Gift shops, museum shops and collectors' sellers want a small tin wind-up walking robot with the look of the space-age toys of the sixties. Buyers are adults who keep it on a desk or shelf, wind it with its key, set its arms and watch it waddle across a table. It must step along and rock from side to side, not roll. Relief on its face and chest sells it as much as the walk does.

It is used indoors and dry, a few minutes at a time, and gets no maintenance. People lean on the key, keep turning it after it is fully wound, and press the robot down on the table. The robot is sold as an adult collectible, but it must not cut the hand that holds it.

It is a cheap product, and cost matters in every piece. The maker is a metal-toy factory with a toolroom, presses, a paint line and hand assembly. Its suppliers offer moulding, casting, machining, springs, gears, wire parts, fasteners, plating and heat treatment.

| Target | Value |
|---|---|
| Volume | 100,000 a year |
| Height | 90 mm at most |
| Width over the arms | 60 mm at most |
| Mass with key | 50 g at most |
| Walk on one winding, smooth hard table | at least 0.25 m, at 15 mm/s or more |
| Standing, arms in any pose | on a 5° slope |
| Arms | turn all round and stay where they are put |
| Push along the key | 30 N without damage |
| Press down on the robot, all on one leg | 50 N without damage |
| Key forced past full wind | 0.45 N m without damage |
| Edges | none that cuts in handling |

**Design reasoning**

**What one step costs**

I start with the walk, because it sizes the spring, and the spring sizes everything round it. I take the robot as about 40 g, so 0.4 N. If it rocks from one side to the other, each step lifts half of that, 0.2 N.

One way to walk is a crank low in each foot. A 9 mm stride then needs a 4.5 mm throw and 0.2 × 4.5 = 0.9 N mm at the crankshaft. The other way is a flat inner leg that hangs on a small crank high in the body, slides on a fixed guide pin, and comes out through a slot in the sole. The leg is a lever, so a 1.5 mm throw gives the same stride for about 0.2 × 1.5 = 0.3 N mm. Whole legs that swing would also work, but they need separate leg shells and hip joints. I choose the inner legs and keep the visible body rigid.

The guide pin sits 8.5 mm below the crankshaft, and the leg's slot slants 40° down and back. The tip then dips up to 1.1 mm below the soles' studs while it moves about 9 mm back. An upright slot keeps the tip on the floor for only about 5.5 mm. The two cranks stand half a turn apart.

From arbor to crankshaft I gear 40:8 and 32:8, which is 20 to 1. A step costs 0.3 × 20 = 6 N mm at the arbor without friction. I double that for the train and the sliding legs, and plan on 12.5.

The mainspring is 6 × 0.15 mm strip, 369 mm long. Its rate is 2π × 205,000 × 6 × 0.15³ / 12 / 369 = 5.9 N mm a turn, so 4.5 turns give about 27 N mm; I carry 28 as the peak. The wind above 12.5 N mm is about 2.4 turns, or 48 turns of the crankshaft. Each turn moves the middle of the robot 9 mm at best, so 0.43 m without slip. I expect 0.3 m in about 17 seconds. A 4 mm strip leaves only 1.3 useful turns, 0.23 m even without slip, so it fails.

**Holding the pace**

Left free, the train would spend the wind in a rush. A third mesh, 30:10, drives an eight-point star wheel that throws a 1 mm steel pallet to and fro. The pallet's inertia sets the pace, with no hairspring and nothing to adjust. At full wind I aim for 15 rpm at the arbor, which is 300 at the cranks and 900 at the star.

Torque falls along the train from 28 to 5.6, 1.4 and 0.47 N mm. The first mesh carries 28 / 6 = 4.7 N on a 0.6 mm wheel. Plain pierced holes with a drop of oil serve as bearings; their wear has to be tested, over a life the buyer has yet to name. At module 0.3 an eight-leaf pinion has a root of 1.83 mm, which leaves no useful rim round a 1.5 mm shaft, so pinions are hobbed on headed shafts. Wheels are stamped. Most shafts are brass, which runs well in steel plates.

The winding arbor is one exception: a forced key would twist it in brass, and at 15 rpm steel runs well enough in oiled steel plates. The crankshaft is the other. With 50 N on one leg, the lever from the leg to the root of the crank's square is 3.4 mm. That is 170 N mm on a 1.45 mm square with rounded corners, about 390 MPa. Brass would bend, so this shaft is case-hardened steel, 1.7 mm thick. The cranks are zinc castings pressed on.

**Where hands push**

The key goes in through the right leg, so the arbor and spring sit low and the train climbs into the torso. A 30 N push runs along the arbor into the far plate, which is only 0.5 mm thick. Thicker plates cost mass, so I bend a stay out of that plate under the arbor and let it seat on the left leg's wall. The stay is not fastened there. If it does not seat, I estimate that the plate yields at about 19 N.

A forced key is worse for the spring's outer end. The tight coil has a radius of about 4.3 mm, so 450 N mm pulls with some 105 N. An open hook could straighten, so the strip makes a closed, riveted loop round a pillar that is riveted into both plates. At the rivet hole the strip sees 105 / (4.7 × 0.15) = 149 MPa. The arbor's 2 mm square sees at least 450 / (0.208 × 2³) = 270 MPa in shear, so it needs a metal that yields above 270 × √3 = 468 MPa. Half-hard brass yields at about 360 and would twist. A slip clutch would cure that, but I leave it out for cost. Instead the winding arbor is turned from cold-drawn C45 steel, which yields at about 560 MPa. It is harder to stake than brass, so staking the ratchet disc on it, and coining its flute in the same stroke, have to be tried before release.

Two sprung fingers on the arbor drop into windows in the main wheel, so the key winds without turning the train. There is no stop lever: the robot starts when the key is let go.

**A body that draws off its punch**

The relief faces forward and back, so I split the body into a front and a back shell. A left and right split would run a seam down the face and turn the relief sideways to the press. At 100,000 a year drawing dies pay. The sheet is DC01 steel, 0.25 mm, painted after pressing. The skin is about 9,500 mm², so 9,500 × 0.25 × 0.00785 = 19 g. In 0.4 mm sheet, shells and arms together gain about 15 g and break the mass limit.

The front shell's lip laps 1.6 mm over the back shell. Four tabs of the lip are punched in through windows and hook behind their edges. At the head each ear ties the shells: its front tab hooks into a slot, and its rear tab is folded by a punch through a hole in the back of the head.

Each arm is two drawn halves, the outer one rolled over the inner. A riveted shoulder would set its grip by one blow on thin sheet, so I use a brass eyelet with a curved spring washer hidden in the arm. It presses with 3 N. Two rubbing faces at a radius of about 2.5 mm give 2 × 0.2 × 3 × 2.5 = 3 N mm, against 0.33 from the arm's weight.

I buy the curved washers, M2 backing washers, leg washers and the loop's rivet. There are no cables. The key is cast in zinc with a bow 19 mm across, so full wind takes 1.5 N a side.

**Putting it together**

The frame plate lies flat. Guide pin, spring with pillar, pallet, star, crankshaft, second shaft and arbor go in from one side, then the cover. The arbor's point and the guide pin find the cover before the small pivots do. Each leg is riveted to its crank aside, the cranks are pressed on, and the guide pin's ends are spun over their washers. Then every pivot, crank pin and leg slot gets a drop of synthetic clock oil. The motor's three tabs go through the back shell and fold flat. The arms slide into notches at the seam, the front shell closes over them, and the ears go on last. A repair means unbending tabs, so a failed robot is replaced.

**Against the brief**

- Volume: not shown; the processes suit it, but the hours of hand assembly have to be worked out. Cost: open until every piece is priced.
- Height: met, 81.5 mm of 90, also with the arms raised. Width: met, about 54 mm of 60.
- Mass: to be tested; I estimate 39 to 45 g with the key.
- Walk: to be tested. I expect 0.3 m at 16 to 18 mm/s with an oiled train, but a dry one may manage only 0.2 m. Nobody will oil it again, so it gets a synthetic clock oil that does not dry out. On a grippy surface it sways and slows, and on rubber it can fall.
- Slope: to be tested. With the mass about 38 mm up and the studs 8.7 mm to each side, it tips at atan(8.7 / 38) = 13°. If it stops with a leg out, the 1.1 mm lift costs 3.6° of that, and it then stands on three points, which leaves less margin on the diagonal. Both arms swung one way shift the mass 2 × 0.33 / 0.4 = 1.7 mm toward studs 10.2 mm off; that case, with a leg out, has to be worked out.
- Arms: they turn all round; the friction is to be tested.
- 30 N on the key: to be tested, since it relies on the stay. Whether frame and shell are true enough to close its 0.02 mm gap must be calculated first; if not, the plate must be thicker.
- 50 N on one leg: to be tested. By my sum the crankshaft holds: even if all 50 N bent it across the corners of its square, it would see 460 MPa against some 800. Away from its lowest point the leg should turn the train and fold up, so that the studs take the load. If that means turning the train back against a fully wound spring, it may not fold. Then the second wheel's 0.4 mm teeth take 50 × 1.5 / 1.2 = 62 N and the second shaft's brass leaves 62 × 4.8 / 1.2 = 250 N, which would break them. Unless the spring proves to give way first, the train needs a slipping link, which isn't in the model yet.
- Forced key: to be tested, and so is the staking of the steel arbor. By my sum its square holds, with 270 MPa in shear against 560 / √3 = 323. The anchor holds by calculation: it bears 200 N against the 105.
- Edges: to be tested. The arms' rims are rolled, but the body's lip is an open lap. Its raw cut edge can slice a finger, so every lip is freed of burrs and brushed round before painting. A round of 0.1 mm on both corners leaves only 0.25 - 2 × 0.1 = 0.05 mm of flat. The keyhole, the head holes, the sole slots and the motor's tabs on the back need rounding too, which isn't specified so far.

A walk off the table onto a hard floor may damage it. That stays open: the buyer must say whether it has to survive such a fall.

design.py (build123d, millimetres) builds the pieces and their assembly, and ends with product, the parts list, where each made piece names the folder of its shop programs. Its other words: bodies: what moves as one, the first standing still; joins: how the copies of a body hold; joints: a tree, each at 0 in the pose drawn; flexible: thin and springy; loops: pins that close a linkage; couples: gears, screws, belts and cables; followers: pushed along until they touch; springs: their two ends; order: each copy with the way it comes from, and how far; show: about six seconds of the product at work; along: threaded on before the wire is fixed; beside: lies by the product; pushed: stays until it is moved on; bends: pressed aside as the other moves; yearly: how many are made in a year; spec: the ratings, loads, sizes and flows of such a product; drives: what moves each axis; balances: it walks, flies, swims or balances. Part 1 of 2:

FILE: design.py
"""Tin wind-up walking robot: a clockwork pin walker in two drawn tinplate shells."""

import functools
import math
from bisect import bisect
from itertools import accumulate

from build123d import *


# The robot faces -y, its right side is -x, and the seam of the body lies at y = 0.
FRONT, BACK = -1, 1
RIGHT, LEFT = -1, 1
SIDES = (RIGHT, LEFT)
TIN = 0.25  # sheet of shells, arms and ears

# ---------------------------------------------------------------- Body
SOLE, HEIGHT = 0.5, 81.5
FOOT_X, SHIN_X, TORSO_X, HEAD_X, CAP_X = 16.8, 13.3, 17.7, 10.9, 6.6  # half widths at the seam
TOES, SHINS, CHEST, FACE = 13.2, 10.2, 14.3, 8.9  # depths in front of the seam
HEELS, CALVES, SPINE, NAPE = 13, 10.9, 15.2, 11.4  # depths behind it
SIDE_CROWN = 0.004  # the sides fall in by this much times the depth squared
# Corners (distance from the middle, height, radius), from the sole up
OUTLINE = [(FOOT_X, SOLE, 2.5), (FOOT_X, 6.2, 4), (SHIN_X, 10.6, 3), (SHIN_X, 27, 1.5), (TORSO_X, 30.3, 5), (TORSO_X, 51.9, 6),
           (HEAD_X, 56.5, 2.2), (HEAD_X, 70.3, 2.6), (CAP_X, 71.3, 1.4), (CAP_X, HEIGHT, 2.6)]
PROFILE = {
    FRONT: [(TOES, SOLE, 2), (TOES, 6, 3.8), (SHINS, 10.2, 2), (SHINS, 27, 1), (CHEST, 28, 2.6), (CHEST, 52.8, 2),
            (FACE, 54.5, 1.2), (FACE, 70.9, 1.4), (5.8, 73.6, 6), (4.4, HEIGHT, 2)],
    BACK: [(HEELS, SOLE, 2), (HEELS, 5.8, 4), (CALVES, 10.4, 3), (CALVES, 24.8, 2), (SPINE, 28.9, 2.6), (SPINE, 52.3, 2.6),
           (NAPE, 54.6, 1.9), (NAPE, 68.8, 2.6), (7.8, 73, 7), (6.8, HEIGHT, 2.2)],
}
# Radius of the upright edges (height, radius)
EDGE = {
    FRONT: [(0, 3.2), (4, 5), (7, 4.6), (12, 1.4), (25, 1.4), (32, 3.4), (46, 3.2), (52, 3.8), (57, 2.4), (79, 2.4), (HEIGHT, 1.3)],
    BACK: [(0, 3.5), (4, 5.2), (7, 5), (13, 1.5), (24, 1.5), (33, 5), (45, 4.5), (51, 6.8), (57, 2), (64, 2), (69, 2.6), (79, 2.6), (HEIGHT, 1.6)],
}
# Upright grooves (x, half width, from, to, depth, run-out): between toes or heels, between the legs, and in the cap
RIB_PITCH = 2.3
GROOVES = {
    FRONT: [(0, 7.5, -9, 11, 1.9, 5), (0, 2.4, 4, 26, 1.1, 7), *[(k * RIB_PITCH, RIB_PITCH / 2, 72.8, 80.3, 0.45, 1.8) for k in (0.5, 1.5)]],
    BACK: [(0, 4, -9, 12, 0.5, 5), (0, 1.8, -9, 12, 0.4, 4), *[(k * RIB_PITCH, RIB_PITCH / 2, 73, 80.3, 0.15, 1.8) for k in (0.5, 1.5)]],
}
LOFT_STEP = 0.65

# Relief of face, chest and back
PAD_EDGE, PAD_CORNER = 0.9, 1
BROW_Z, BROW_W, BROW_H, NOSE_Z, NOSE_W, T_RISE = 68.2, 15.6, 3.4, 59.6, 4.2, 0.45
PIMPLE_D, PIMPLE_RISE, PIMPLE_PITCH = 1.2, 0.18, 2.8
EYE_X, EYE_Z, EYE_RING_D, EYE_RING_RISE, EYE_D, EYE_RISE = 5.1, 63.1, 5.4, 0.3, 3.2, 0.8
MOUTH_Z, MOUTH_W, MOUTH_H, MOUTH_RISE = 56.9, 14.2, 4, 0.2
TEETH, TOOTH_PITCH, TOOTH_W, TOOTH_H, TOOTH_RISE = 5, 2.4, 2.2, 3, 0.45
BAR_Z, KNOB_X, KNOB_D, KNOB_RISE = 49.5, 10.1, 6.2, 0.9
BAR_PITCH, BAR_SUNK, BAR_RIBS, BAR_SCALLOP = 2, 2.6, (3.2, 3.35, 3.5, 3.6, 3.5, 3.35, 3.2), 0.25
GAUGE_Z, GAUGE_R, GAUGE_IN, GAUGE_ANGLE, GAUGE_SUNK = 33.4, 12.6, 7, 62, 0.35
BELT_Z, BELT_W, BELT_H, BELT_CORNER, BELT_SUNK, BUCKLE_W, BUCKLE_H = 35.6, 22, 7.6, 1.6, 0.4, 12.6, 4
PANEL_Z, PANEL_W, PANEL_H, PANEL_CORNER, PANEL_RISE = 41, 23.5, 10.6, 2.5, 0.35
SEAT_Z, SEAT_W, SEAT_H, SEAT_NOTCH_W, SEAT_NOTCH_H, SEAT_RISE = 20, 10.6, 8.6, 0.8, 2.6, 0.15  # behind the motor, on the calves
NECK_BEAD_R = 1
NECK_BEADS = {FRONT: [(9.2, 7.3, 56.8), (10.6, 10.3, 52.8)], BACK: [(9.3, 10, 57), (10.9, 12.2, 52.7)]}  # ends (x, depth, z) of each bead's axis

# Seam: the front shell's lip laps over the back shell's rim. Its cut edge, drawn square here, is brushed round to 0.1 before painting
LIP_OUT, LIP_FROM, LIP_TO, LIP_STEP = TIN + 0.15, -0.7, 0.9, 0.6
BACK_RIM = LIP_FROM  # it seats on the lip's step
DRAWN_ON = 4  # the walls are drawn this far past the seam, and then trimmed
# Four tabs of the lip (half width of the body, height) are punched in through windows, and hook behind their front edges
SEAM_TABS = [(SHIN_X, 23.8), (TORSO_X, 34.5)]
SEAM_TAB_W, SEAM_TAB_L, SEAM_TAB_ANGLE = 2.4, 1.3, 110
SEAM_WINDOW_Y, SEAM_WINDOW_L = 1.5, 2.1  # from the tab's bend to 0.3 past its straight tip
TAB_PLAY = 0.3  # of a tab in its slot

# Openings
SLOT_X, SLOT_W, SLOT_L = 8.7, 3.3, 17.4
STUD_D, STUD_Y = 2.2, 10.2  # the studs run on to the slots, so that they draw off the punch
HEAD_HOLE_X, HEAD_HOLE_Z, HEAD_HOLE_D = 7.4, 61.3, 3.5  # they admit a straight 3 mm punch, tilted 8 degrees, that wipes the ears' rear tabs flat
KEYHOLE_D = 4.8

# Ears
EAR_Z, EAR_D, EAR_H, EAR_EDGE, EAR_DISH_D, EAR_DISH = 62, 8.7, 3.6, 2, 4.4, 0.15
# The front tab is a T and is never bent: it goes in through the mouth of its slot, and its neck slides back into the throat.
# The ear then swings down, and its rear tab is folded forward over the front edge of its slot
EAR_TAB_W, EAR_NECK_W, EAR_NECK_L, EAR_T_L = 3, 1.5, 0.5, 1.7
EAR_TAB_FOLD, EAR_TAB_DEPTH = 2.5, 0.35
EAR_TAB_L = EAR_TAB_DEPTH + TIN + EAR_TAB_FOLD  # before it is folded: it stands 1.35 into the line of the head hole
EAR_SLOT_H, EAR_THROAT_H = EAR_TAB_W + TAB_PLAY, EAR_NECK_W + 0.2
EAR_THROAT, EAR_MOUTH, EAR_REAR_SLOT = 3.95, (4.6, 5.4), (3.75, 4.95)  # distances from the seam
EAR_SWING, EAR_SLIDE = 24, 0.85

# ---------------------------------------------------------------- Arms: shoulder at the origin, upper arm hanging down
SHOULDER_Z = 45.3
ARM_POSE = {RIGHT: 12, LEFT: 20}  # upper arm swung back
ARM_SPLAY = 4  # the arms stand out from the body
ELBOW, FOREARM, HAND = (0.5, -12.4), (-9, -17.5), (-17, -21.1)
FOREARM_R, NOTCH_R = 5, 2
# Circles (y, z, radius) that the foot of the wall runs round; a negative radius is a hollow
ARM_WALL = [(0, 0, 5.6), (-9.7, -6.4, -4.8), (*FOREARM, FOREARM_R), (-15.9, -15, -NOTCH_R), (*HAND, 3.9),
            (-11.9, -24.5, -NOTCH_R), (*FOREARM, FOREARM_R), (*ELBOW, 5.1)]
RIM_W, HEM_W, HEM_ROUND, HEM_PLAY = 1.4, 0.8, 0.3, 0.15
SKIRT = HEM_W + 1.7 * TIN  # height of the rim before it is rolled over
ARM_RISE, ARM_DRAFT, ARM_EDGE = 2.8, 10, 1
SHOULDER_D, SHOULDER_DRAFT, SHOULDER_OUT, SHOULDER_IN, SHOULDER_CLEAR = 11.6, 12, 4.8, 4, 5.6
BOSSES = [(ELBOW, 7.2, 1), (FOREARM, 7, 1), (HAND, 4.8, 0.3)]  # place, diameter, rise
DIMPLE_D, DIMPLE_DEPTH = 3.4, 0.3
ARM_X = TORSO_X + SHOULDER_IN
# Shoulder: a curved washer inside the arm pulls the eyelet's flange against the body's wall. Squeezed from 1 to 0.7 it presses with 3 N,
# and holds 3 N mm against the arm's 0.33. The flange's cone, twice as deep as the wall is thick, leads the wall in from any side
EYELET_D, EYELET_TAIL_D, EYELET_BORE = 3, 2.1, 1.3
EYELET_FLANGE_D, EYELET_FACE_D, EYELET_FLANGE, EYELET_CONE = 7.2, 5.2, 0.8, 2 * TIN
EYELET_HOLE_D = EYELET_D + 0.1
EYELET_ROLL_D, EYELET_ROLL, WASHER_GAP = 3.1, 0.35, 0.7
WASHER_D, WASHER_BORE, WASHER_T, WASHER_FREE = 6.4, 3.2, 0.1, 1
BACKING_D, BACKING_BORE, BACKING_T = 5, 2.2, 0.3  # ISO 7089 M2
BACKING_AT = TIN + WASHER_GAP  # the eyelet's shoulder, from the body's skin

# ---------------------------------------------------------------- Motor: places are (y, z), lengths along x
PLATE, PLATE_IN = 0.5, 4.6
PLATE_OUT = PLATE_IN + PLATE
PLAY, END_PLAY = 0.1, 0.2  # of pivots in their holes; at each shoulder of a shaft
MODULE, SHIFT, BACKLASH = 0.3, 0.3, 0.05
MAIN_TEETH, SECOND_LEAVES, SECOND_TEETH, CRANK_LEAVES, CRANK_TEETH, ESCAPE_LEAVES = 40, 8, 32, 8, 30, 10
MAIN_T, WHEEL_T, STAR_T, PALLET_T = 0.6, 0.4, 0.5, 1

# Mainspring, drawn run down. It is coiled tight by 4.5 turns of the key, and then gives 28 N mm.
# The upper half of the wind walks the robot. Its first coil grips the arbor, and ends in a radial tang;
# it is coiled from annealed strip and hardened after, so that the tang can be bent sharp
SPRING_W, SPRING_T, SPRING_PITCH, SPRING_HALF_TURNS, SPRING_BEND = 6, 0.15, 0.325, 29, 0.7
SPRING_X, SPRING_CORE_R, TANG_BEND, TANG_L = -1.6, 1.55, 0.3, 0.1
CORE_X = SPRING_X - PLAY  # faces of the collars beside it
SPRING_TURN = 90  # brings the end of the last coil under the arbor
# Its outer end is a closed, riveted loop round a pillar. An overwind of 0.45 N m pulls it with 105 N; it bears 200
LOOP_SLANT, LOOP_LAP, LOOP_GAP, LOOP_RIVET_END = 45, 3.2, 0.02, 1.8
LOOP_RIVET_D, LOOP_HEAD_D, LOOP_HEAD = 1.2, 2.2, 0.3
PILLAR_D, PILLAR_TAIL_D, PILLAR_HEAD_D, PILLAR_HEAD = 2.6, 1.4, 2.1, 0.4
PILLAR_COLLAR_D, PILLAR_COLLAR = 3.6, 1  # it keeps the loop away from the wheels

# Arbor, with a pointed square for the key
KEY_SQUARE, KEY_SQUARE_FROM, KEY_SQUARE_TO, KEY_POINT = 2, -11.5, -5.6, 0.6
JOURNAL_D, ARBOR_D, ARBOR_PIVOT_D, ARBOR_COLLAR_D = 2.5, 3, 1.6, 3.8
RATCHET_SQUARE, STAKE_D, STAKE = 2.5, 3.3, 0.3
# A flute in its core takes the spring's tang, and a cone leads it in at any angle. The flute's steep face winds;
# turned the wrong way, its floor lifts the tang out, and the next turn forward catches again
FLUTE_FLOOR, FLUTE_NOSE, CORE_CONE = 1.1, 0.25, 0.8
# Ratchet: two sprung fingers drop into the windows of the main wheel
RATCHET_T, RATCHET_HUB_R, FINGER_IN, FINGER_W, FINGER_ROOT, FINGER_ARM = 0.15, 2.1, 2.6, 1.1, -1.4, 1.3
FINGER_BEND, FINGER_BEND_R, FINGER_ANGLE, FINGER_TIP = 1.4, 0.6, 20, 1.1
WINDOWS, WINDOW_FROM, WINDOW_PLAY = 6, 1.1, 0.3

# Shafts
# The pivots stand 1.9 out of the frame: bushes in the assembly nest hold them upright to 0.25, and their points find the cover from 0.35 aside
SHAFT_D, PIVOT_D, KNURL_D, KNURL_GRIP, PINION_L, PIVOT_X = 1.5, 1.1, 1.8, 0.05, 1.8, 7
CRANKSHAFT_D = 1.7  # case-hardened: a press of 50 N on one leg gives 400 MPa at the root of its square, half of what it bears
RIVET_D, RIVET = 2.2, 0.3  # on the brass shafts, the end of the knurled seat is staked over its wheel
STAFF_COLLAR_D, STAFF_COLLAR = 2.6, 0.8
LEAD_IN, EDGE_BREAK = 0.3, 0.1
SHOULDER_X = PLATE_IN - END_PLAY
RATCHET_X = -SHOULDER_X + STAKE
MAIN_X = RATCHET_X + RATCHET_T + PLAY / 2
SECOND_X, CRANK_WHEEL_X, STAR_X = -SHOULDER_X + PINION_L, -1.3, 0  # faces of the pinions that the wheels sit against
PALLET_X = STAR_X + (STAR_T - PALLET_T) / 2

# Escapement: the star wheel throws the pallet to and fro, and its inertia sets the pace
STAR_POINTS, STAR_TIP_R, STAR_ROOT_R, STAR_ROUND = 8, 5.6, 2.7, 0.35
PALLET_REACH, ESCAPE_ANGLE = 7.3, 65
PALLET_W, PALLET_BACK = 11, 2.4
PALLET_HALF = [(2.8, -2, 1), (4.5, -3.1, 0.6), (3.2, -5, 0.4), (PALLET_W / 2, -4.8, 0.6), (PALLET_W / 2, -2.6, 1.5), (1.2, PALLET_BACK, 1.5)]

# Cranks and inner legs: each tip comes 1.1 below the studs while it moves 9 back
THROW, CRANK_SQUARE, CRANK_GRIP, CRANK_SEAT = 1.5, 1.45, 0.09, 2.5
CRANK_RIB_R = 0.25  # ribs in the square hole, which the shaft crushes by CRANK_GRIP
CRANK_D, CRANK_DISC, CRANK_HUB_D, CRANK_DRAFT = 6.4, 1.2, 5, 2  # the hub backs the pin while that is riveted
# Each leg runs on shouldered pins, 0.2 longer than it is thick; a thin tail is spun over a washer that sits against each shoulder
PIN_D, PIN_TAIL_D, PEEN_D, PEEN = 1.8, 1, 1.6, 0.35
LEG_WASHER_D, LEG_WASHER_BORE, LEG_WASHER_T = 3, 1.1, 0.3
LEG_T, LEG_W, LEG_KNEE, LEG_L, LEG_TIP_R = 0.6, 4.4, 15.5, 26.2, 1
# The guide slot slants down and back, so that the tip sweeps back for as long as it is on the floor
GUIDE_SLANT, GUIDE_OVERRUN = 40, 0.3
GUIDE_AHEAD, GUIDE_DROP, GUIDE_D, GUIDE_COLLAR_D, GUIDE_NOSE_D, GUIDE_NOSE = 8, 8.5, 2.6, 3, 2.2, 0.6
LEG_IN, LEG_OUT = SLOT_X - LEG_T / 2 - PLAY, SLOT_X + LEG_T / 2 + PLAY  # faces between which a leg runs
CRANK_X = PLATE_OUT + END_PLAY


def polar(r, angle):
    return Vector(r, 0).rotate(Axis.Z, angle)


def bearing(a, b):
    return math.degrees(math.atan2(b.Y - a.Y, b.X - a.X))


# Places of the shafts
MAIN_CENTRES = MODULE * (MAIN_TEETH + SECOND_LEAVES) / 2
SECOND_CENTRES = MODULE * (SECOND_TEETH + CRANK_LEAVES) / 2
CRANK_CENTRES = MODULE * (CRANK_TEETH + ESCAPE_LEAVES) / 2
SPRING_OUT = SPRING_CORE_R + SPRING_PITCH * (SPRING_HALF_TURNS - 1) / 2
ARBOR = Vector(3.5, 18.7)  # behind the keyhole
GUIDE = ARBOR - Vector(GUIDE_AHEAD, 0)
LOOP_R = (PILLAR_D + PLAY + SPRING_T) / 2
PILLAR = GUIDE - Vector(0, SPRING_OUT + LOOP_R)
CRANK = GUIDE + Vector(0, GUIDE_DROP)
SPAN = (CRANK - ARBOR).length
SECOND = ARBOR + polar(MAIN_CENTRES, bearing(ARBOR, CRANK) - math.degrees(math.acos((MAIN_CENTRES**2 + SPAN**2 - SECOND_CENTRES**2) / (2 * MAIN_CENTRES * SPAN))))
ESCAPE = CRANK + polar(CRANK_CENTRES, ESCAPE_ANGLE)
PALLET = ESCAPE + Vector(0, PALLET_REACH)
LEG_SET_BACK = -GUIDE.X  # brings the tip to the middle of the sole slot

# Frame: a side plate with a bridge on top and a web behind, and a cover; the pillar ties them below
FRAME_BACK, FRAME_LOW_BACK, FRAME_FRONT, FRAME_BOTTOM = SPINE - TIN, 10.5, -7.2, 8.5
BRIDGE_Z, BRIDGE_FROM = 50.6, 2
WEB_Y, WEB_FROM, WEB_TO = FRAME_LOW_BACK - PLATE / 2, 14, 23.4
# A stay under the arbor leads a push on the key into the left leg's wall: 30 N moves the arbor 0.1, with 190 MPa in the plate
STAY_Z, STAY_FROM, STAY_TO, STAY_GAP = 12, 2, 8, 0.02
FRAME_BEND_R, FRAME_CORNER, FRAME_RELIEF = 0.5, 1, 0.8
FRAME_TAB_W, FRAME_TAB_L, BRIDGE_TABS = 2.4, 2, (4.5, 11)
TOP_TAB_W, LOW_TAB_W, LOW_TAB_Z, BACK_TAB_L = 4, 3.4, 31.9, 3.3  # the three tabs that show on the back
LOW_TAB_X = PLATE_IN + PLATE / 2

# Key, sold with the robot. Its countersink finds the arbor's point from 0.9 aside; the keyhole lets it stray 0.4
KEY_D, KEY_L, KEY_SOCKET, KEY_MOUTH_D, KEY_MOUTH = 4, 25, 5.5, 3.1, 0.7
BOW_D, BOW_HOLE, BOW_APART, BOW_T, BOW_DRAFT = 9, 4, 10, 1.6, 3
KEY_AT = (-8, 23.5)  # where it lies, behind the heels


# ---------------------------------------------------------------- Body form
def between(table, z, ease=lambda f: f):
    k = min(max(bisect(table, (z,)), 1), len(table) - 1)
    (z0, a), (z1, b) = table[k - 1], table[k]
    return a + (b - a) * ease((z - z0) / (z1 - z0))


def smooth(f):
    return math.sin(math.pi / 2 * min(max(f, 0), 1)) ** 2


def trace(corners):
    """Distance from the middle as a function of height, along a line of rounded corners."""
    with BuildLine(mode=Mode.PRIVATE) as line:
        FilletPolyline((0, SOLE), *[c[:2] for c in corners], (0, HEIGHT), radius=[c[2] for c in corners])
    rising = [e for e in line.edges() if e.bounding_box().size.Y > 1e-6]
    spots = sorted({(round(p.Y, 6), round(p.X, 6)) for e in rising for p in e.positions([k / 60 for k in range(61)])})
    return lambda z: between(spots, z)


@functools.cache
def half_sections(side):
    """Level sections of a shell at even steps, each from the seam round to the middle."""
    width, depth = trace(OUTLINE), trace(PROFILE[side])
    fine = [SOLE + (HEIGHT - SOLE) * smooth(k / 6000) for k in range(6001)]
    run = [0, *accumulate(math.hypot(b - a, max(abs(width(b) - width(a)), abs(depth(b) - depth(a)))) for a, b in zip(fine, fine[1:]))]
    count, heights, rows = round(run[-1] / LOFT_STEP), list(zip(run, fine)), []
    for i in range(count + 1):
        z = between(heights, run[-1] * i / count)
        w, d, r = width(z), depth(z), between(EDGE[side], z, smooth)
        flat = w - SIDE_CROWN * (d - r) ** 2 - r
        flank = [(w - SIDE_CROWN * y * y, y) for y in (0, (d - r) / 3, (d - r) * 2 / 3)]
        corner = [(flat + r * math.cos(a), d - r + r * math.sin(a)) for a in (math.pi / 10 * k for k in range(6))]
        face = [(flat * (k / 13) ** 1.4, d) for k in range(12, -1, -1)]
        sunk = lambda x: sum(deep * smooth(1 - abs(x - at) / half) * smooth((z - z0) / out) * smooth((z1 - z) / out) for at, half, z0, z1, deep, out in GROOVES[side])
        rows.append([Vector(x, side * y, z) for x, y in flank] + [Vector(x, side * (y - sunk(x)), z) for x, y in corner + face])
    return rows


def form(side, wall, rim):
    """The smooth body of a shell, wall inside its skin, from the plane y = rim."""
    rows, sections = half_sections(side), []
    for i, row in enumerate(rows):
        half = []
        for j, p in enumerate(row):
            up = rows[min(i + 1, len(rows) - 1)][j] - rows[max(i - 1, 0)][j]
            along = Vector(0, side, 0) if j == 0 else Vector(-1, 0, 0) if j == len(row) - 1 else (row[j + 1] - p).normalized() + (p - row[j - 1]).normalized()
            out = Vector(0, 0, -1) if i == 0 else Vector(0, 0, 1) if i == len(rows) - 1 else along.cross(up).normalized() * side
            half.append(p - out * wall)
        half[0] = Vector(half[0].X, rim, half[0].Z)
        poles = half + [Vector(-p.X, p.Y, p.Z) for p in half[-2::-1]]
        knots = [0] * 3 + list(range(len(poles) - 2)) + [len(poles) - 3] * 3
        sections.append(Wire([Edge.make_bspline(poles, knots, 3), Edge.make_line(poles[-1], poles[0])]))
    return Solid.make_loft(sections)


def rounded(corners):
    """A face inside corners (u, v, radius)."""
    with BuildSketch(mode=Mode.PRIVATE) as sketch:
        with BuildLine():
            FilletPolyline(*[c[:2] for c in corners], radius=[c[2] for c in corners], close=True)
        make_face()
    return sketch.face()


def both_sides(half):
    return half + [(-u, v, r) for u, v, r in half[::-1]]


def seam_outline(grow, y):
    """The body's outline at the seam, grown outward, in the plane at y."""
    return Plane.XZ.offset(-y) * rounded(both_sides(OUTLINE)).outer_wire().offset_2d(grow, kind=Kind.INTERSECTION)


def facing(side, depth):
    """A sketch plane on the front or back, x across and y up, that looks outward."""
    return Plane(origin=(0, side * depth, 0), x_dir=(-side, 0, 0), z_dir=(0, side, 0))


def pad(plane, x, z, w, h, rise, wall, corner=PAD_CORNER):
    """A pressed pad with round edges."""
    with BuildPart(mode=Mode.PRIVATE) as part:
        with BuildSketch(plane.offset(rise - wall)):
            with Locations((x, z)):
                RectangleRounded(w - 2 * wall, h - 2 * wall, corner - wall)
        extrude(amount=-2)
        fillet(part.faces().sort_by(Axis(plane.origin, plane.z_dir))[-1].edges(), PAD_EDGE - wall)
    return part.part


def button(plane, x, z, d, rise, wall):
    """A pressed dome, d across."""
    ball = (d * d / 4 + rise * rise) / (2 * rise)
    r, edge = ball - wall, min(d / 2 + 0.6, 0.9 * (ball - wall))
    with BuildPart(mode=Mode.PRIVATE) as part:
        with BuildSketch(Plane.XZ):
            with BuildLine():
                arc = CenterArc((0, rise - ball), r, 90, -math.degrees(math.asin(edge / r)))
                Polyline(arc @ 1, (edge, -2.5), (0, -2.5), arc @ 0)
            make_face()
        revolve(axis=Axis.Z)
    return plane.location * Pos(x, z) * part.part


def chest_bar(wall):
    """The ribbed bar between the two knobs."""
    ends = [(k - len(BAR_RIBS) / 2) * BAR_PITCH for k in range(len(BAR_RIBS) + 1)]
    necks = [min(BAR_RIBS[max(k - 1, 0):k + 1]) - BAR_SCALLOP - wall for k in range(len(ends))]
    with BuildPart(mode=Mode.PRIVATE) as part:
        with BuildSketch():
            with BuildLine():
                for k, r in enumerate(BAR_RIBS):
                    ThreePointArc((ends[k], necks[k]), (ends[k] + BAR_PITCH / 2, r - wall), (ends[k + 1], necks[k + 1]))
                Polyline((ends[-1], necks[-1]), (KNOB_X, necks[-1]), (KNOB_X, 0), (-KNOB_X, 0), (-KNOB_X, necks[0]), (ends[0], necks[0]))
            make_face()
        revolve(axis=Axis.X)
    return Pos(0, BAR_SUNK - CHEST, BAR_Z) * part.part


def gauge(wall):
    """The fan that is sunk into the chest."""
    with BuildPart(mode=Mode.PRIVATE) as part:
        with BuildSketch(facing(FRONT, CHEST - GAUGE_SUNK - wall)) as fan:
            with Locations((0, GAUGE_Z)):
                Circle(GAUGE_R)
                Polygon((0, 0), *[polar(2 * GAUGE_R, 90 + s * GAUGE_ANGLE / 2) for s in SIDES], align=None, mode=Mode.INTERSECT)
                Rectangle(2 * GAUGE_R, 2 * GAUGE_IN, mode=Mode.SUBTRACT)
            fillet(fan.vertices(), PAD_CORNER)
            if wall:
                offset(amount=wall)
        extrude(amount=2)
        fillet(part.faces().sort_by(Axis.Y)[-1].edges(), PAD_EDGE + wall)
    return part.part


def studs(side, wall):
    """Beads in the sole; what the slots leave of them are the four studs that the robot stands on."""
    r, reach = STUD_D / 2 - wall, -side * (DRAWN_ON - 0.5)
    with BuildPart(mode=Mode.PRIVATE) as part:
        with BuildSketch():
            with BuildLine():
                tip = CenterArc((0, side * STUD_Y), r, 0, side * 90)
                Polyline(tip @ 1, (0, reach), (r, reach), tip @ 0)
            make_face()
        revolve(axis=Axis.Y)
    return [Pos(s * SLOT_X, 0, STUD_D / 2) * part.part for s in SIDES]


def neck_beads(side, wall):
    """The beads in which the corners of the head run out onto the shoulders."""
    r, beads = NECK_BEAD_R - wall, []
    for s in SIDES:
        start, end = (Vector(s * x, side * depth, z) for x, depth, z in NECK_BEADS[side])
        with BuildPart(mode=Mode.PRIVATE) as part:
            with BuildSketch():
                SlotCenterToCenter((end - start).length, 2 * r)
                split(bisect_by=Plane.XZ)
            revolve(axis=Axis.X)
        beads.append(Plane((start + end) / 2, x_dir=end - start, z_dir=(end - start).cross(Vector(1, 0, 0))).location * part.part)
    return beads


def motor_seat(wall):
    """The faint, notched pad on the calves."""
    calves, half = facing(BACK, CALVES), (SEAT_W - SEAT_NOTCH_W) / 2
    return [pad(calves, 0, SEAT_Z + SEAT_NOTCH_H / 2, SEAT_W, SEAT_H - SEAT_NOTCH_H, SEAT_RISE, wall),
            *[pad(calves, s * (SEAT_W - half) / 2, SEAT_Z, half, SEAT_H, SEAT_RISE, wall) for s in SIDES]]


@functools.cache
def front_body(wall):
    """All that lies wall inside the front shell's skin, as drawn and not yet trimmed."""
    face, chest = facing(FRONT, FACE), facing(FRONT, CHEST)
    step = LIP_FROM + wall / 2
    with BuildPart(mode=Mode.PRIVATE) as part:
        add(form(FRONT, wall, 0))
        # Lip
        add(Solid.make_loft([seam_outline(grow - wall, y) for grow, y in ((LIP_OUT - LIP_STEP, step - LIP_STEP), (LIP_OUT, step), (LIP_OUT, DRAWN_ON))], ruled=True))
        # Gauge and belt, sunk
        add([gauge(wall), pad(facing(BACK, -CHEST), 0, BELT_Z, BELT_W, BELT_H, BELT_SUNK, -wall, BELT_CORNER)], mode=Mode.SUBTRACT)
        # Brow, nose, eyes, mouth, chest bar, buckle, neck beads and studs, raised
        add([pad(face, 0, BROW_Z, BROW_W, BROW_H, T_RISE, wall),
             pad(face, 0, (BROW_Z + NOSE_Z + 1) / 2, NOSE_W, BROW_Z + 1 - NOSE_Z, T_RISE, wall),
             *[button(face, s * EYE_X, EYE_Z, d, rise, wall) for s in SIDES for d, rise in ((EYE_RING_D, EYE_RING_RISE), (EYE_D, EYE_RISE))],
             pad(face, 0, MOUTH_Z, MOUTH_W, MOUTH_H, MOUTH_RISE, wall),
             *[pad(face, (k - TEETH // 2) * TOOTH_PITCH, MOUTH_Z, TOOTH_W, TOOTH_H, TOOTH_RISE, wall) for k in range(TEETH)],
             chest_bar(wall), *[button(chest, s * KNOB_X, BAR_Z, KNOB_D, KNOB_RISE, wall) for s in SIDES],
             pad(chest.offset(-BELT_SUNK), 0, BELT_Z, BUCKLE_W, BUCKLE_H, BELT_SUNK, wall), *neck_beads(FRONT, wall), *studs(FRONT, wall)])
        # Pimples on brow and nose
        pimples = [(k * PIMPLE_PITCH, BROW_Z) for k in range(-2, 3)] + [(0, BROW_Z - k * PIMPLE_PITCH) for k in (1, 2)]
        add([button(face.offset(T_RISE - wall), x, z, PIMPLE_D, PIMPLE_RISE, 0) for x, z in pimples])
    return part.solid()


@functools.cache
def back_body(wall):
    """All that lies wall inside the back shell's skin, as drawn and not yet trimmed."""
    with BuildPart(mode=Mode.PRIVATE) as part:
        add(form(BACK, wall, -DRAWN_ON))
        add([pad(facing(BACK, SPINE), 0, PANEL_Z, PANEL_W, PANEL_H, PANEL_RISE, wall, PANEL_CORNER), *motor_seat(wall), *neck_beads(BACK, wall), *studs(BACK, wall)])
    return part.solid()


def hollow(skin, room, rim):
    """The wall between two bodies, on the side that the plane rim looks to."""
    faces, edges = [], []
    for body in (skin, room):
        cut = body.split(rim).faces()
        mouth = cut.filter_by(GeomType.PLANE).filter_by(rim).sort_by(Axis(rim.origin, rim.z_dir))[0]
        faces += [f for f in cut if not f.is_same(mouth)]
        edges.append(mouth.outer_wire())
    return Solid(Shell(faces + [Face(edges[0], edges[1:])]))


def tab(root, way, toward, t, width, stem, flap, folded, angle=90):
    """A tab with a round end. It runs stem along way from the middle of its root, and is then folded toward one side."""
    r = t / 2
    bend = math.radians(angle) * (r + t / 2)
    with BuildPart(mode=Mode.PRIVATE) as part:
        straight = stem if folded else stem + bend
        with BuildSketch(Plane.XY.offset(-t / 2)):
            Rectangle(straight, width, align=(Align.MIN, Align.CENTER))
        extrude(amount=t)
        end = Pos(straight, 0, 0)
        if folded:
            revolve(part.faces().sort_by(Axis.X)[-1], Axis((stem, 0, r + t / 2), (0, -1, 0)), angle)
            end = Pos(stem, 0, r + t / 2) * Rot(0, -angle, 0) * Pos(0, 0, -r - t / 2)
        with BuildSketch(Plane(end).offset(-t / 2)) as tip:
            Rectangle(flap, width, align=(Align.MIN, Align.CENTER))
            fillet(tip.vertices().group_by(Axis.X)[-1], 0.45 * width)
        extrude(amount=t)
    return Plane(origin=root, x_dir=way, z_dir=toward).location * part.part


def sole_slots():
    return [Pos(s * SLOT_X, 0, SOLE) * Box(SLOT_W, SLOT_L, 3, mode=Mode.PRIVATE) for s in SIDES]


def mirrored_about(z, half):
    """Corners (y, z, radius) of a slot from those of its upper half, measured from the height z."""
    return [(y, z + h, 0) for y, h in half] + [(y, z - h, 0) for y, h in half[::-1]]


EAR_SLOTS = {
    FRONT: mirrored_about(EAR_Z, [(-EAR_THROAT, EAR_THROAT_H / 2), (-EAR_MOUTH[0], EAR_THROAT_H / 2), *[(-y, EAR_SLOT_H / 2) for y in EAR_MOUTH]]),
    BACK: mirrored_about(EAR_Z, [(y, EAR_SLOT_H / 2) for y in EAR_REAR_SLOT]),
}
SEAM_WINDOWS = [mirrored_about(z, [(y, (SEAM_TAB_W + TAB_PLAY) / 2) for y in (SEAM_WINDOW_Y, SEAM_WINDOW_Y + SEAM_WINDOW_L)]) for _, z in SEAM_TABS]


# ---------------------------------------------------------------- Shells and ears
LIP_NOTCHES = [(SHOULDER_Z, SHOULDER_CLEAR), (EAR_Z, EAR_D / 2 + PLAY)]  # height and half width


@functools.cache
def make_front_shell(folded=True):
    with BuildPart() as part:
        add(hollow(front_body(0), front_body(TIN), facing(FRONT, -LIP_TO)))
        # The lip is trimmed away under the ears and the shoulders; slots for the ears
        with BuildSketch(Plane.YZ):
            for z, half in LIP_NOTCHES:
                with Locations((LIP_FROM - LIP_STEP, z)):
                    Rectangle(DRAWN_ON, 2 * half, align=(Align.MIN, Align.CENTER))
            with Locations((0, SHOULDER_Z)):
                Circle(EYELET_HOLE_D / 2)
            add(rounded(EAR_SLOTS[FRONT]))
        extrude(amount=ARM_X, both=True, mode=Mode.SUBTRACT)
        add(sole_slots(), mode=Mode.SUBTRACT)
        # Seam tabs, hooked in through the back shell's windows
        add([tab((s * (x + LIP_OUT - TIN / 2), LIP_TO, z), (0, 1, 0), (-s, 0, 0), TIN, SEAM_TAB_W, SEAM_WINDOW_Y - LIP_TO, SEAM_TAB_L, folded, SEAM_TAB_ANGLE)
             for x, z in SEAM_TABS for s in SIDES])
    return part.part


@functools.cache
def make_back_shell():
    with BuildPart() as part:
        add(hollow(back_body(0), back_body(TIN), facing(BACK, BACK_RIM)))
        # Notches for the shoulder eyelets, windows for the seam tabs, and slots for the ears
        with BuildSketch(Plane.YZ):
            with Locations((-1, SHOULDER_Z)):
                SlotCenterToCenter(2, EYELET_HOLE_D)
            add([rounded(corners) for corners in (*SEAM_WINDOWS, EAR_SLOTS[BACK])])
        extrude(amount=ARM_X, both=True, mode=Mode.SUBTRACT)
        # Keyhole, in the right leg
        with BuildSketch(Plane.YZ):
            with Locations(ARBOR):
                Circle(KEYHOLE_D / 2)
        extrude(amount=RIGHT * ARM_X, mode=Mode.SUBTRACT)
        # Head holes, and slots for the motor's tabs
        with BuildSketch(facing(BACK, CALVES)):
            with Locations([(s * HEAD_HOLE_X, HEAD_HOLE_Z) for s in SIDES]):
                Circle(HEAD_HOLE_D / 2)
            with Locations((0, BRIDGE_Z)):
                Rectangle(TOP_TAB_W + TAB_PLAY, PLATE + TAB_PLAY)
            with Locations([(s * LOW_TAB_X, LOW_TAB_Z) for s in SIDES]):
                Rectangle(PLATE + TAB_PLAY, LOW_TAB_W + TAB_PLAY)
        extrude(amount=SPINE, mode=Mode.SUBTRACT)
        add(sole_slots(), mode=Mode.SUBTRACT)
    return part.part


def ear_body(wall, foot=0):
    """All that lies wall inside the ear's skin, from z = foot."""
    r, top = EAR_D / 2 - wall, EAR_H - wall
    with BuildPart(mode=Mode.PRIVATE) as part:
        with BuildSketch(Plane.XZ) as section:
            with BuildLine():
                Polyline((0, top - EAR_DISH), (0, foot), (r, foot), (r, top), (EAR_DISH_D / 2, top))
                TangentArc((0, top - EAR_DISH), (EAR_DISH_D / 2, top), tangent=(1, 0))
            make_face()
            fillet(section.vertices().group_by(Axis.X)[-1].sort_by(Axis.Y)[-1], EAR_EDGE - wall)
        revolve(axis=Axis.Z)
    return part.part


def ear_tab(side, length, folded=False):
    """What is left of the ear's skirt at its front or back."""
    out, inside, low = EAR_D / 2, EAR_D / 2 - TIN, -EAR_TAB_DEPTH - TIN
    with BuildPart(mode=Mode.PRIVATE) as part:
        with BuildSketch(Plane.XZ):
            if folded:
                add(rounded([(out, 0, 0), (inside, 0, 0), (inside, -EAR_TAB_DEPTH, TIN / 4), (0, -EAR_TAB_DEPTH, 0), (0, low, 0), (out, low, TIN * 1.25)]))
            else:
                Polygon((out, 0), (inside, 0), (inside, -length), (out, -length), align=None)
        revolve(axis=Axis.Z)
        with Locations((0, side * (inside - EAR_TAB_FOLD + out / 2), 0)):
            Box(EAR_TAB_W, out, 2 * length, mode=Mode.INTERSECT)
    return part.part


EAR_NOTCH_W = (EAR_TAB_W - EAR_NECK_W) / 2 + PLAY
EAR_NOTCHES = [(s * (EAR_NECK_W + EAR_NOTCH_W) / 2, -EAR_NECK_L / 2) for s in SIDES]  # their middles (x, z)


def make_ear(folded=True):
    with BuildPart() as part:
        add(ear_body(0))
        add(ear_body(TIN), mode=Mode.SUBTRACT)
        add([ear_tab(FRONT, EAR_T_L), ear_tab(BACK, EAR_TAB_L, folded)])
        # Two notches leave the neck of the front tab
        with BuildSketch(Plane.XZ):
            with Locations(EAR_NOTCHES):
                Rectangle(EAR_NOTCH_W, EAR_NECK_L)
        extrude(amount=EAR_D, mode=Mode.SUBTRACT)
    return part.part


# ---------------------------------------------------------------- Arms
def arm_outline(grow, z):
    """The arm's outline of arcs and tangents, grown outward from the foot of its wall."""
    rings = [(Vector(a, b, z), r + grow) for a, b, r in ARM_WALL]
    runs, edges = [], []
    for (p, r), (q, s) in zip(rings, rings[1:] + rings[:1]):
        way = (q - p).normalized().rotate(Axis.Z, math.degrees(math.asin((r - s) / (q - p).length)))
        out = Vector(way.Y, -way.X)
        runs.append((p + out * r, q + out * s, way))
    for (a, b, way), (c, _, _) in zip(runs, runs[1:] + runs[:1]):
        edges += [Edge.make_line(a, b), Edge.make_tangent_arc(b, way, c)]
    return Face(Wire(edges))


def shoulder_boss(rise, wall):
    slope, foot = math.tan(math.radians(SHOULDER_DRAFT)), SHOULDER_D / 2 - wall
    with BuildPart(mode=Mode.PRIVATE) as part:
        with BuildSketch(Plane.XZ):
            add(rounded([(0, -1.5, 0), (foot + 1.5 * slope, -1.5, 0), (foot - (rise - wall) * slope, rise - wall, ARM_EDGE - wall), (0, rise - wall, 0)]))
        revolve(axis=Axis.Z)
    return part.part


def low_boss(d, rise):
    """A low boss on z = 0; the large ones have a dimple."""
    with BuildPart(mode=Mode.PRIVATE) as part:
        with BuildSketch(Plane.XZ):
            with BuildLine():
                crown = [(0, rise - DIMPLE_DEPTH), (DIMPLE_D / 2, rise)] if rise > DIMPLE_DEPTH else [(0, rise)]
                top = Spline(*crown, (d / 2, 0), tangents=[(1, 0)] * len(crown) + [polar(1, -35 if rise > DIMPLE_DEPTH else -15)])
                Polyline(top @ 1, (d / 2, -1), (0, -1), top @ 0)
            make_face()
        revolve(axis=Axis.Z)
    return part.part


@functools.cache
def arm_body(outer, wall):
    """All that lies wall inside the skin of an arm half, above its flange."""
    lean = math.tan(math.radians(ARM_DRAFT))
    with BuildPart(mode=Mode.PRIVATE) as part:
        extrude(arm_outline(lean - wall, -1), amount=ARM_RISE + 1 - wall, dir=(0, 0, 1), taper=ARM_DRAFT)
        fillet(part.faces().sort_by(Axis.Z)[-1].edges(), ARM_EDGE - wall)
        add(shoulder_boss(SHOULDER_OUT, wall) if outer else Rot(-ARM_SPLAY, 0, 0) * shoulder_boss(SHOULDER_IN, wall))
        add([Pos(*at, ARM_RISE - wall) * low_boss(d, rise) for at, d, rise in BOSSES])
        if outer:
            add(Pos(0, 0, SHOULDER_OUT - wall) * button(Plane.XY.rotated((180, 0, 0)), 0, 0, DIMPLE_D, DIMPLE_DEPTH / 2, 0), mode=Mode.SUBTRACT)
        split(bisect_by=Plane.XY.offset((TIN / 2 if outer else -TIN / 2)))
    return part.part


def make_left_outer_arm(closed=True):
    with BuildPart() as part:
        if closed:
            # The rim is rolled over the inner half's flange
            extrude(arm_outline(RIM_W, -1.5 * TIN), amount=3 * TIN, dir=(0, 0, 1))
            fillet(part.edges().filter_by(Plane.XY), HEM_ROUND)
            extrude(arm_outline(RIM_W - HEM_W, -2 * TIN), amount=2 * TIN, dir=(0, 0, 1), mode=Mode.SUBTRACT)
            extrude(arm_outline(RIM_W - TIN, -TIN / 2), amount=TIN, dir=(0, 0, 1), mode=Mode.SUBTRACT)
        else:
            extrude(arm_outline(RIM_W, 1.5 * TIN), amount=SKIRT, dir=(0, 0, -1))
            fillet(part.faces().sort_by(Axis.Z)[-1].edges(), HEM_ROUND)
            extrude(arm_outline(RIM_W - TIN, TIN / 2), amount=2, dir=(0, 0, -1), mode=Mode.SUBTRACT)
        add(arm_body(True, 0))
        add(arm_body(True, TIN), mode=Mode.SUBTRACT)
    return part.part


def make_right_inner_arm():
    with BuildPart() as part:
        extrude(arm_outline(RIM_W - TIN - HEM_PLAY, -TIN / 2), amount=TIN, dir=(0, 0, 1))
        add(arm_body(False, 0))
        add(arm_body(False, TIN), mode=Mode.SUBTRACT)
        # Hole for the eyelet
        with BuildSketch(Plane.XY.rotated((-ARM_SPLAY, 0, 0))):
            Circle(EYELET_HOLE_D / 2)
        extrude(amount=2 * SHOULDER_IN, mode=Mode.SUBTRACT)
    return part.part


def mirrored(piece):
    with BuildPart() as part:
        add(piece)
        mirror(about=Plane.XY, mode=Mode.REPLACE)
    return part.part


def make_right_outer_arm(closed=True):
    return mirrored(make_left_outer_arm(closed))


def make_left_inner_arm():
    return mirrored(make_right_inner_arm())


def turned(profile):
    """A round piece from its half section, corners (r, z)."""
    with BuildPart(mode=Mode.PRIVATE) as part:
        with BuildSketch(Plane.XZ):
            Polygon(*profile, align=None)
        revolve(axis=Axis.Z)
    return part.part


def eyelet_profile(rolled=True):
    """z = 0 is the body's skin."""
    bore, tail, neck, flange, back, top = EYELET_BORE / 2, EYELET_TAIL_D / 2, EYELET_D / 2, EYELET_FLANGE_D / 2, -TIN - EYELET_FLANGE, BACKING_AT + BACKING_T
    body = [(bore, back), (flange, back), (flange, -TIN - EYELET_CONE), (EYELET_FACE_D / 2, -TIN), (neck, -TIN),
            (neck, BACKING_AT - EDGE_BREAK), (neck - EDGE_BREAK, BACKING_AT), (tail, BACKING_AT)]
    if rolled:
        return body + [(tail, top), (EYELET_ROLL_D / 2, top), (EYELET_ROLL_D / 2, top + EYELET_ROLL), (bore, top + EYELET_ROLL)]
    end = top + EYELET_ROLL * (EYELET_ROLL_D**2 - EYELET_BORE**2) / (EYELET_TAIL_D**2 - EYELET_BORE**2)
    return body + [(tail, end), (bore, end)]


def make_eyelet(rolled=True):
    with BuildPart() as part:
        add(turned(eyelet_profile(rolled)))
    return part.part


def make_spring_washer():
    """At its free height, with its crown on z = 0."""
    half, bow = WASHER_D / 2, WASHER_FREE - WASHER_T
    r = (half * half + bow * bow) / (2 * bow)
    with BuildPart() as part:
        with BuildSketch():
            Circle(half)
            Circle(WASHER_BORE / 2, mode=Mode.SUBTRACT)
        extrude(amount=-2 * WASHER_FREE)
        with BuildSketch(Plane.YZ):
            with Locations((0, -r - WASHER_T)):
                Circle(r + WASHER_T)
                Circle(r, mode=Mode.SUBTRACT)
        extrude(amount=WASHER_D, both=True, mode=Mode.INTERSECT)
    return part.part


def plain_washer(d, bore, t):
    with BuildPart() as part:
        with BuildSketch():
            Circle(d / 2)
            Circle(bore / 2, mode=Mode.SUBTRACT)
        extrude(amount=t)
    return part.part


def make_backing_washer():
    return plain_washer(BACKING_D, BACKING_BORE, BACKING_T)


# ---------------------------------------------------------------- Motor frame
def plate_outline(top, low):
    """Corners of a side plate, anticlockwise from the lobe round the pillar."""
    r = FRAME_CORNER
    return [(FRAME_FRONT, FRAME_BOTTOM, 2 * r), (PILLAR.X + 2.5, FRAME_BOTTOM, 2 * r), *low, (FRAME_BACK, LOW_TAB_Z - LOW_TAB_W / 2 - 0.5, 0.3), *top,
            (-3.5, 42, 2 * r), (FRAME_FRONT, 33, 2 * r)]


def frame_low(stay=(), web=()):
    """The frame's edge along the folds of stay and web, with a relief where the plate runs on past them."""
    deep, r = FRAME_RELIEF, FRAME_RELIEF / 3
    return [(STAY_FROM - deep, STAY_FOLD + deep, r), (STAY_FROM, STAY_FOLD + deep, r), *(stay or [(STAY_FROM, STAY_FOLD, 0)]), (STAY_TO, STAY_FOLD, 0),
            (WEB_FOLD, WEB_FROM, 0), *(web or [(WEB_FOLD, WEB_TO, 0)]), (WEB_FOLD - deep, WEB_TO, r), (WEB_FOLD - deep, WEB_TO + deep, r)]


SET_BACK = PLATE / 2 + FRAME_BEND_R
BRIDGE_FOLD, WEB_FOLD, STAY_FOLD = BRIDGE_Z - SET_BACK, WEB_Y - SET_BACK, STAY_Z + SET_BACK  # where the bends begin
STAY_TIP = [(SHIN_X - TIN - SIDE_CROWN * y * y - STAY_GAP, y, FRAME_CORNER) for y in (STAY_FROM, STAY_TO)]  # corners (x, y); it seats on the wall, which leads it in
WEB_TAB_Z, WEB_NOTCH_Y = (WEB_FROM + WEB_TO) / 2, WEB_Y - (PLATE + TAB_PLAY) / 2
FRAME_OUTLINE = plate_outline([(FRAME_BACK, BRIDGE_FOLD, 0), (BRIDGE_FROM, BRIDGE_FOLD, 0)], frame_low())
COVER_TOP = [(FRAME_BACK, BRIDGE_Z - 1, FRAME_CORNER), (FRAME_BACK - 1.5, BRIDGE_Z + 1.3, FRAME_CORNER), (BRIDGE_FROM, BRIDGE_Z + 1.3, FRAME_CORNER)]

COVER_LOW = [(FRAME_LOW_BACK, WEB_FROM - 1, FRAME_CORNER),
             *[(y, WEB_TAB_Z + s * (FRAME_TAB_W + TAB_PLAY) / 2, PLATE / 2) for s in SIDES for y in (WEB_NOTCH_Y, FRAME_LOW_BACK)[::s]],
             (FRAME_LOW_BACK, WEB_TO + 1.8, FRAME_CORNER)]
FRAME_TABS = [(y, BRIDGE_Z, (0, 0, -1)) for y in BRIDGE_TABS] + [(WEB_Y, WEB_TAB_Z, (0, -1, 0))]  # y, z, and the way it is folded


def plate_holes(arbor_d):
    """Place and diameter of each hole for a shaft or pin."""
    shafts = ((ARBOR, arbor_d), (GUIDE, GUIDE_D), (PILLAR, PILLAR_TAIL_D), (SECOND, PIVOT_D), (CRANK, CRANKSHAFT_D), (ESCAPE, PIVOT_D), (PALLET, PIVOT_D))
    return [(at, d + PLAY) for at, d in shafts]


def flange(start, end, run, to_x):
    """A flange of the frame's plate. Its bend begins on the line from start to end (y, z), turns off the way run, and leads on to x = to_x."""
    start, end = (Vector(LOW_TAB_X, *p) for p in (start, end))
    out = Vector(to_x - LOW_TAB_X, 0, 0)
    with BuildPart(mode=Mode.PRIVATE) as part:
        with BuildSketch(Plane((start + end) / 2, x_dir=out, z_dir=out.cross(Vector(run)))):
            with BuildLine():
                inner = TangentArc((PLATE / 2, 0), (SET_BACK, FRAME_BEND_R), tangent=(0, 1))
                outer = TangentArc((-PLATE / 2, 0), (SET_BACK, FRAME_BEND_R + PLATE), tangent=(0, 1))
                Polyline(inner @ 1, (out.length, FRAME_BEND_R), (out.length, FRAME_BEND_R + PLATE), outer @ 1)
                Line(inner @ 0, outer @ 0)
            make_face()
        extrude(amount=(end - start).length / 2, both=True)
    return part.part


def shell_tab(x, z, toward, width, folded):
    """A tab that goes through the back shell, and is folded flat onto its skin."""
    return tab((x, FRAME_BACK - PLATE / 2, z), (0, 1, 0), toward, PLATE, width, TIN, BACK_TAB_L, folded)


def low_tab(side, folded):
    return shell_tab(side * LOW_TAB_X, LOW_TAB_Z, (-side, 0, 0), LOW_TAB_W, folded)


def make_motor_frame(folded=True):
    with BuildPart() as part:
        with BuildSketch(Plane.YZ.offset(PLATE_IN)):
            add(rounded(FRAME_OUTLINE))
            for at, d in plate_holes(ARBOR_PIVOT_D):
                with Locations(at):
                    Circle(d / 2, mode=Mode.SUBTRACT)
        extrude(amount=PLATE)
        # Bridge and web, bent across to the cover
        add([flange((BRIDGE_FROM, BRIDGE_FOLD), (FRAME_BACK, BRIDGE_FOLD), (0, 0, 1), -PLATE_IN), flange((WEB_FOLD, WEB_FROM), (WEB_FOLD, WEB_TO), (0, 1, 0), -PLATE_IN)])
        # Stay, bent out to the wall
        add(flange((STAY_FROM, STAY_FOLD), (STAY_TO, STAY_FOLD), (0, 0, -1), SLOT_X))
        with BuildSketch(Plane.XY.offset(STAY_Z)):
            add(rounded([(SLOT_X, STAY_FROM, 0), *STAY_TIP, (SLOT_X, STAY_TO, 0)]))
        extrude(amount=PLATE / 2, both=True)
        # Three tabs through the cover, and two through the back shell
        add([tab((-PLATE_IN, y, z), (-1, 0, 0), way, PLATE, FRAME_TAB_W, PLATE / 2, FRAME_TAB_L, folded) for y, z, way in FRAME_TABS])
        add([shell_tab(0, BRIDGE_Z, (0, 0, -1), TOP_TAB_W, folded), low_tab(LEFT, folded)])
    return part.part


def make_frame_cover(folded=True):
    with BuildPart() as part:
        with BuildSketch(Plane.YZ.offset(-PLATE_OUT)):
            add(rounded(plate_outline(COVER_TOP, COVER_LOW)))
            for at, d in plate_holes(JOURNAL_D):
                with Locations(at):
                    Circle(d / 2, mode=Mode.SUBTRACT)
            with Locations([(y, BRIDGE_Z) for y in BRIDGE_TABS]):
                Rectangle(FRAME_TAB_W + PLAY, PLATE + TAB_PLAY, mode=Mode.SUBTRACT)
        extrude(amount=PLATE)
        add(low_tab(RIGHT, folded))
    return part.part


def rivet_tail(z, d, head_d, head, riveted):
    """Corners of a tail, d across, from the face z that it is riveted over to the axis."""
    if riveted:
        return [(d / 2, z), (head_d / 2, z), (head_d / 2, z + head), (0, z + head)]
    end = z + head * (head_d / d) ** 2
    return [(d / 2, end - d / 4), (d / 4, end + d / 8), (0, end + d / 8)]


def both_ends(end, middle=()):
    return [*[(r, -z) for r, z in end[::-1]], *middle, *end]


def pillar_profile(riveted=True):
    r, collar = PILLAR_D / 2, PILLAR_COLLAR_D / 2
    end = [(r, PLATE_IN - LEAD_IN), (r - LEAD_IN, PLATE_IN), (PILLAR_TAIL_D / 2, PLATE_IN), *rivet_tail(PLATE_OUT, PILLAR_TAIL_D, PILLAR_HEAD_D, PILLAR_HEAD, riveted)]
    return both_ends(end, [(r, CORE_X - PILLAR_COLLAR), (collar, CORE_X - PILLAR_COLLAR), (collar, CORE_X), (r, CORE_X)])


def make_spring_pillar(riveted=True):
    with BuildPart() as part:
        add(turned(pillar_profile(riveted)))
    return part.part


# ---------------------------------------------------------------- Spring, arbor and ratchet: z is the robot's x
LOOP_GRIP = 2 * SPRING_T + LOOP_GAP
LOOP_SIDE = (2 * LOOP_R - SPRING_T - LOOP_GAP - (LOOP_R + SPRING_BEND) * (1 - math.cos(math.radians(LOOP_SLANT)))) / math.sin(math.radians(LOOP_SLANT))
LOOP_L = polar(LOOP_SIDE, LOOP_SLANT).X + polar(LOOP_R + SPRING_BEND, LOOP_SLANT).Y + LOOP_LAP  # from the pillar to the strip's end
LOOP_RIVET_AT = GUIDE_AHEAD - LOOP_L + LOOP_RIVET_END  # from the last coil
TANG_AT = math.degrees(math.asin(TANG_BEND / (SPRING_CORE_R - TANG_BEND)))
TANG_TIP = polar(TANG_BEND / math.tan(math.radians(TANG_AT)) - TANG_L, TANG_AT)
# The strip from the tang's tip: bends (radius, angle; negative is clockwise) and straights (length, 0)
SPRING_PATH = [(TANG_L, 0), (TANG_BEND, -90 - TANG_AT), *[(SPRING_CORE_R + k * SPRING_PITCH / 2, -180) for k in range(SPRING_HALF_TURNS)],
               (GUIDE_AHEAD, 0), (LOOP_R, 180), (LOOP_R, LOOP_SLANT), (LOOP_SIDE, 0), (SPRING_BEND, -LOOP_SLANT), (LOOP_LAP, 0)]
ON_LAP = Plane((-SPRING_OUT + SPRING_T / 2 - LOOP_GRIP / 2, LOOP_RIVET_AT, SPRING_W / 2), z_dir=(1, 0, 0))


def make_mainspring():
    with BuildPart() as part:
        with BuildSketch():
            with BuildLine():
                ends = []
                for left in (SPRING_T / 2, -SPRING_T / 2):
                    start = at = TANG_TIP + polar(left, TANG_AT + 90)
                    heading = polar(1, TANG_AT)
                    for size, angle in SPRING_PATH:
                        edge = JernArc(at, heading, size - left * math.copysign(1, angle), angle) if angle else PolarLine(at, size, direction=heading)
                        at, heading = edge @ 1, edge % 1
                    ends.append((start, at))
                for a, b in zip(*ends):
                    Line(a, b)
            make_face()
        extrude(amount=SPRING_W)
        # Rivet hole through the lap
        with BuildSketch(ON_LAP):
            Circle((LOOP_RIVET_D + PLAY) / 2)
        extrude(amount=LOOP_GRIP * 0.6, both=True, mode=Mode.SUBTRACT)
    return part.part


def make_loop_rivet():
    """As set; z = 0 is the middle of its grip."""
    with BuildPart() as part:
        add(turned(both_ends(rivet_tail(LOOP_GRIP / 2, LOOP_RIVET_D, LOOP_HEAD_D, LOOP_HEAD, True))))
    return part.part


def flats(across, d, z0, z1):
    """What is taken from a round of diameter d to leave a square."""
    with BuildPart(mode=Mode.PRIVATE) as part:
        with BuildSketch(Plane.XY.offset(z0)):
            Rectangle(d + 1, d + 1)
            Rectangle(across, across, mode=Mode.SUBTRACT)
        extrude(amount=z1 - z0)
    return part.part


COLLAR_X, SEAT_X = MAIN_X + MAIN_T + PLAY / 2, RATCHET_X + RATCHET_T
STAKE_BLANK = 1.1  # length of the square that is staked over the ratchet disc


def arbor_profile(staked=True):
    journal, r, collar, pivot = JOURNAL_D / 2, ARBOR_D / 2, ARBOR_COLLAR_D / 2, ARBOR_PIVOT_D / 2
    head = [(journal, -SHOULDER_X), (STAKE_D / 2, -SHOULDER_X), (STAKE_D / 2, RATCHET_X), (r, RATCHET_X)] if staked else [(journal, RATCHET_X - STAKE_BLANK), (r, RATCHET_X - STAKE_BLANK)]
    return [(0, KEY_SQUARE_FROM), (journal - KEY_POINT, KEY_SQUARE_FROM), (journal, KEY_SQUARE_FROM + KEY_POINT), *head, (r, COLLAR_X), (collar, COLLAR_X), (collar, CORE_X),
            (r, CORE_X), (r, SHOULDER_X - CORE_CONE), (FLUTE_FLOOR, SHOULDER_X), (pivot, SHOULDER_X), (pivot, PIVOT_X - LEAD_IN), (pivot - LEAD_IN, PIVOT_X), (0, PIVOT_X)]


def fluted_core():
    """Section of the arbor inside the spring."""
    with BuildSketch(mode=Mode.PRIVATE) as sketch:
        Circle(ARBOR_D / 2)
        with Locations((FLUTE_FLOOR, -SPRING_T / 2)):
            Rectangle(ARBOR_D, ARBOR_D, align=(Align.MIN, Align.MIN), mode=Mode.SUBTRACT)
        fillet(sketch.vertices().sort_by(Axis.X)[-1], FLUTE_NOSE)
    return sketch.face().rotate(Axis.Z, SPRING_TURN + TANG_AT)


def make_winding_arbor(staked=True):
    with BuildPart() as part:
        add(turned(arbor_profile(staked)))
        # Squares for the key and the ratchet disc
        add([flats(KEY_SQUARE, JOURNAL_D, KEY_SQUARE_FROM, KEY_SQUARE_TO), flats(RATCHET_SQUARE, ARBOR_D, RATCHET_X - (0 if staked else STAKE_BLANK), SEAT_X)], mode=Mode.SUBTRACT)
        # The flute is coined in the stroke that stakes the ratchet disc
        if staked:
            with BuildSketch(Plane.XY.offset(CORE_X)):
                Circle(ARBOR_D)
                add(fluted_core(), mode=Mode.SUBTRACT)
            extrude(amount=SHOULDER_X - CORE_X, mode=Mode.SUBTRACT)
    return part.part


def ratchet_outline(finger_end):
    """Corners of the ratchet disc, with its fingers ending at finger_end."""
    hub, top, back = RATCHET_HUB_R, FINGER_IN + FINGER_W, FINGER_ROOT - FINGER_ARM
    half = [(hub, hub, 1.5), (FINGER_ROOT, hub, 0.2), (FINGER_ROOT, FINGER_IN, 0.2), (finger_end, FINGER_IN, 0), (finger_end, top, 0), (back, top, 1.2), (back, 0.6, 0.5), (-hub, 0, 0.5)]
    return half + [(-u, -v, r) for u, v, r in half]


def make_ratchet_disc():
    with BuildPart() as part:
        with BuildSketch():
            add(rounded(ratchet_outline(FINGER_BEND)))
            RectangleRounded(RATCHET_SQUARE + PLAY, RATCHET_SQUARE + PLAY, 0.3, mode=Mode.SUBTRACT)
        extrude(amount=RATCHET_T)
        # The fingers' tips are bent toward the main wheel
        for s in (1, -1):
            end = part.faces().filter_by(Axis.X).filter_by(lambda f: abs(f.center().X - s * FINGER_BEND) < 1e-6 and s * f.center().Y > FINGER_IN)[0]
            hinge = Axis((s * FINGER_BEND, 0, RATCHET_T + FINGER_BEND_R), (0, -s, 0))
            revolve(end, hinge, FINGER_ANGLE)
            extrude(end.rotate(hinge, FINGER_ANGLE), amount=FINGER_TIP)
    return part.part
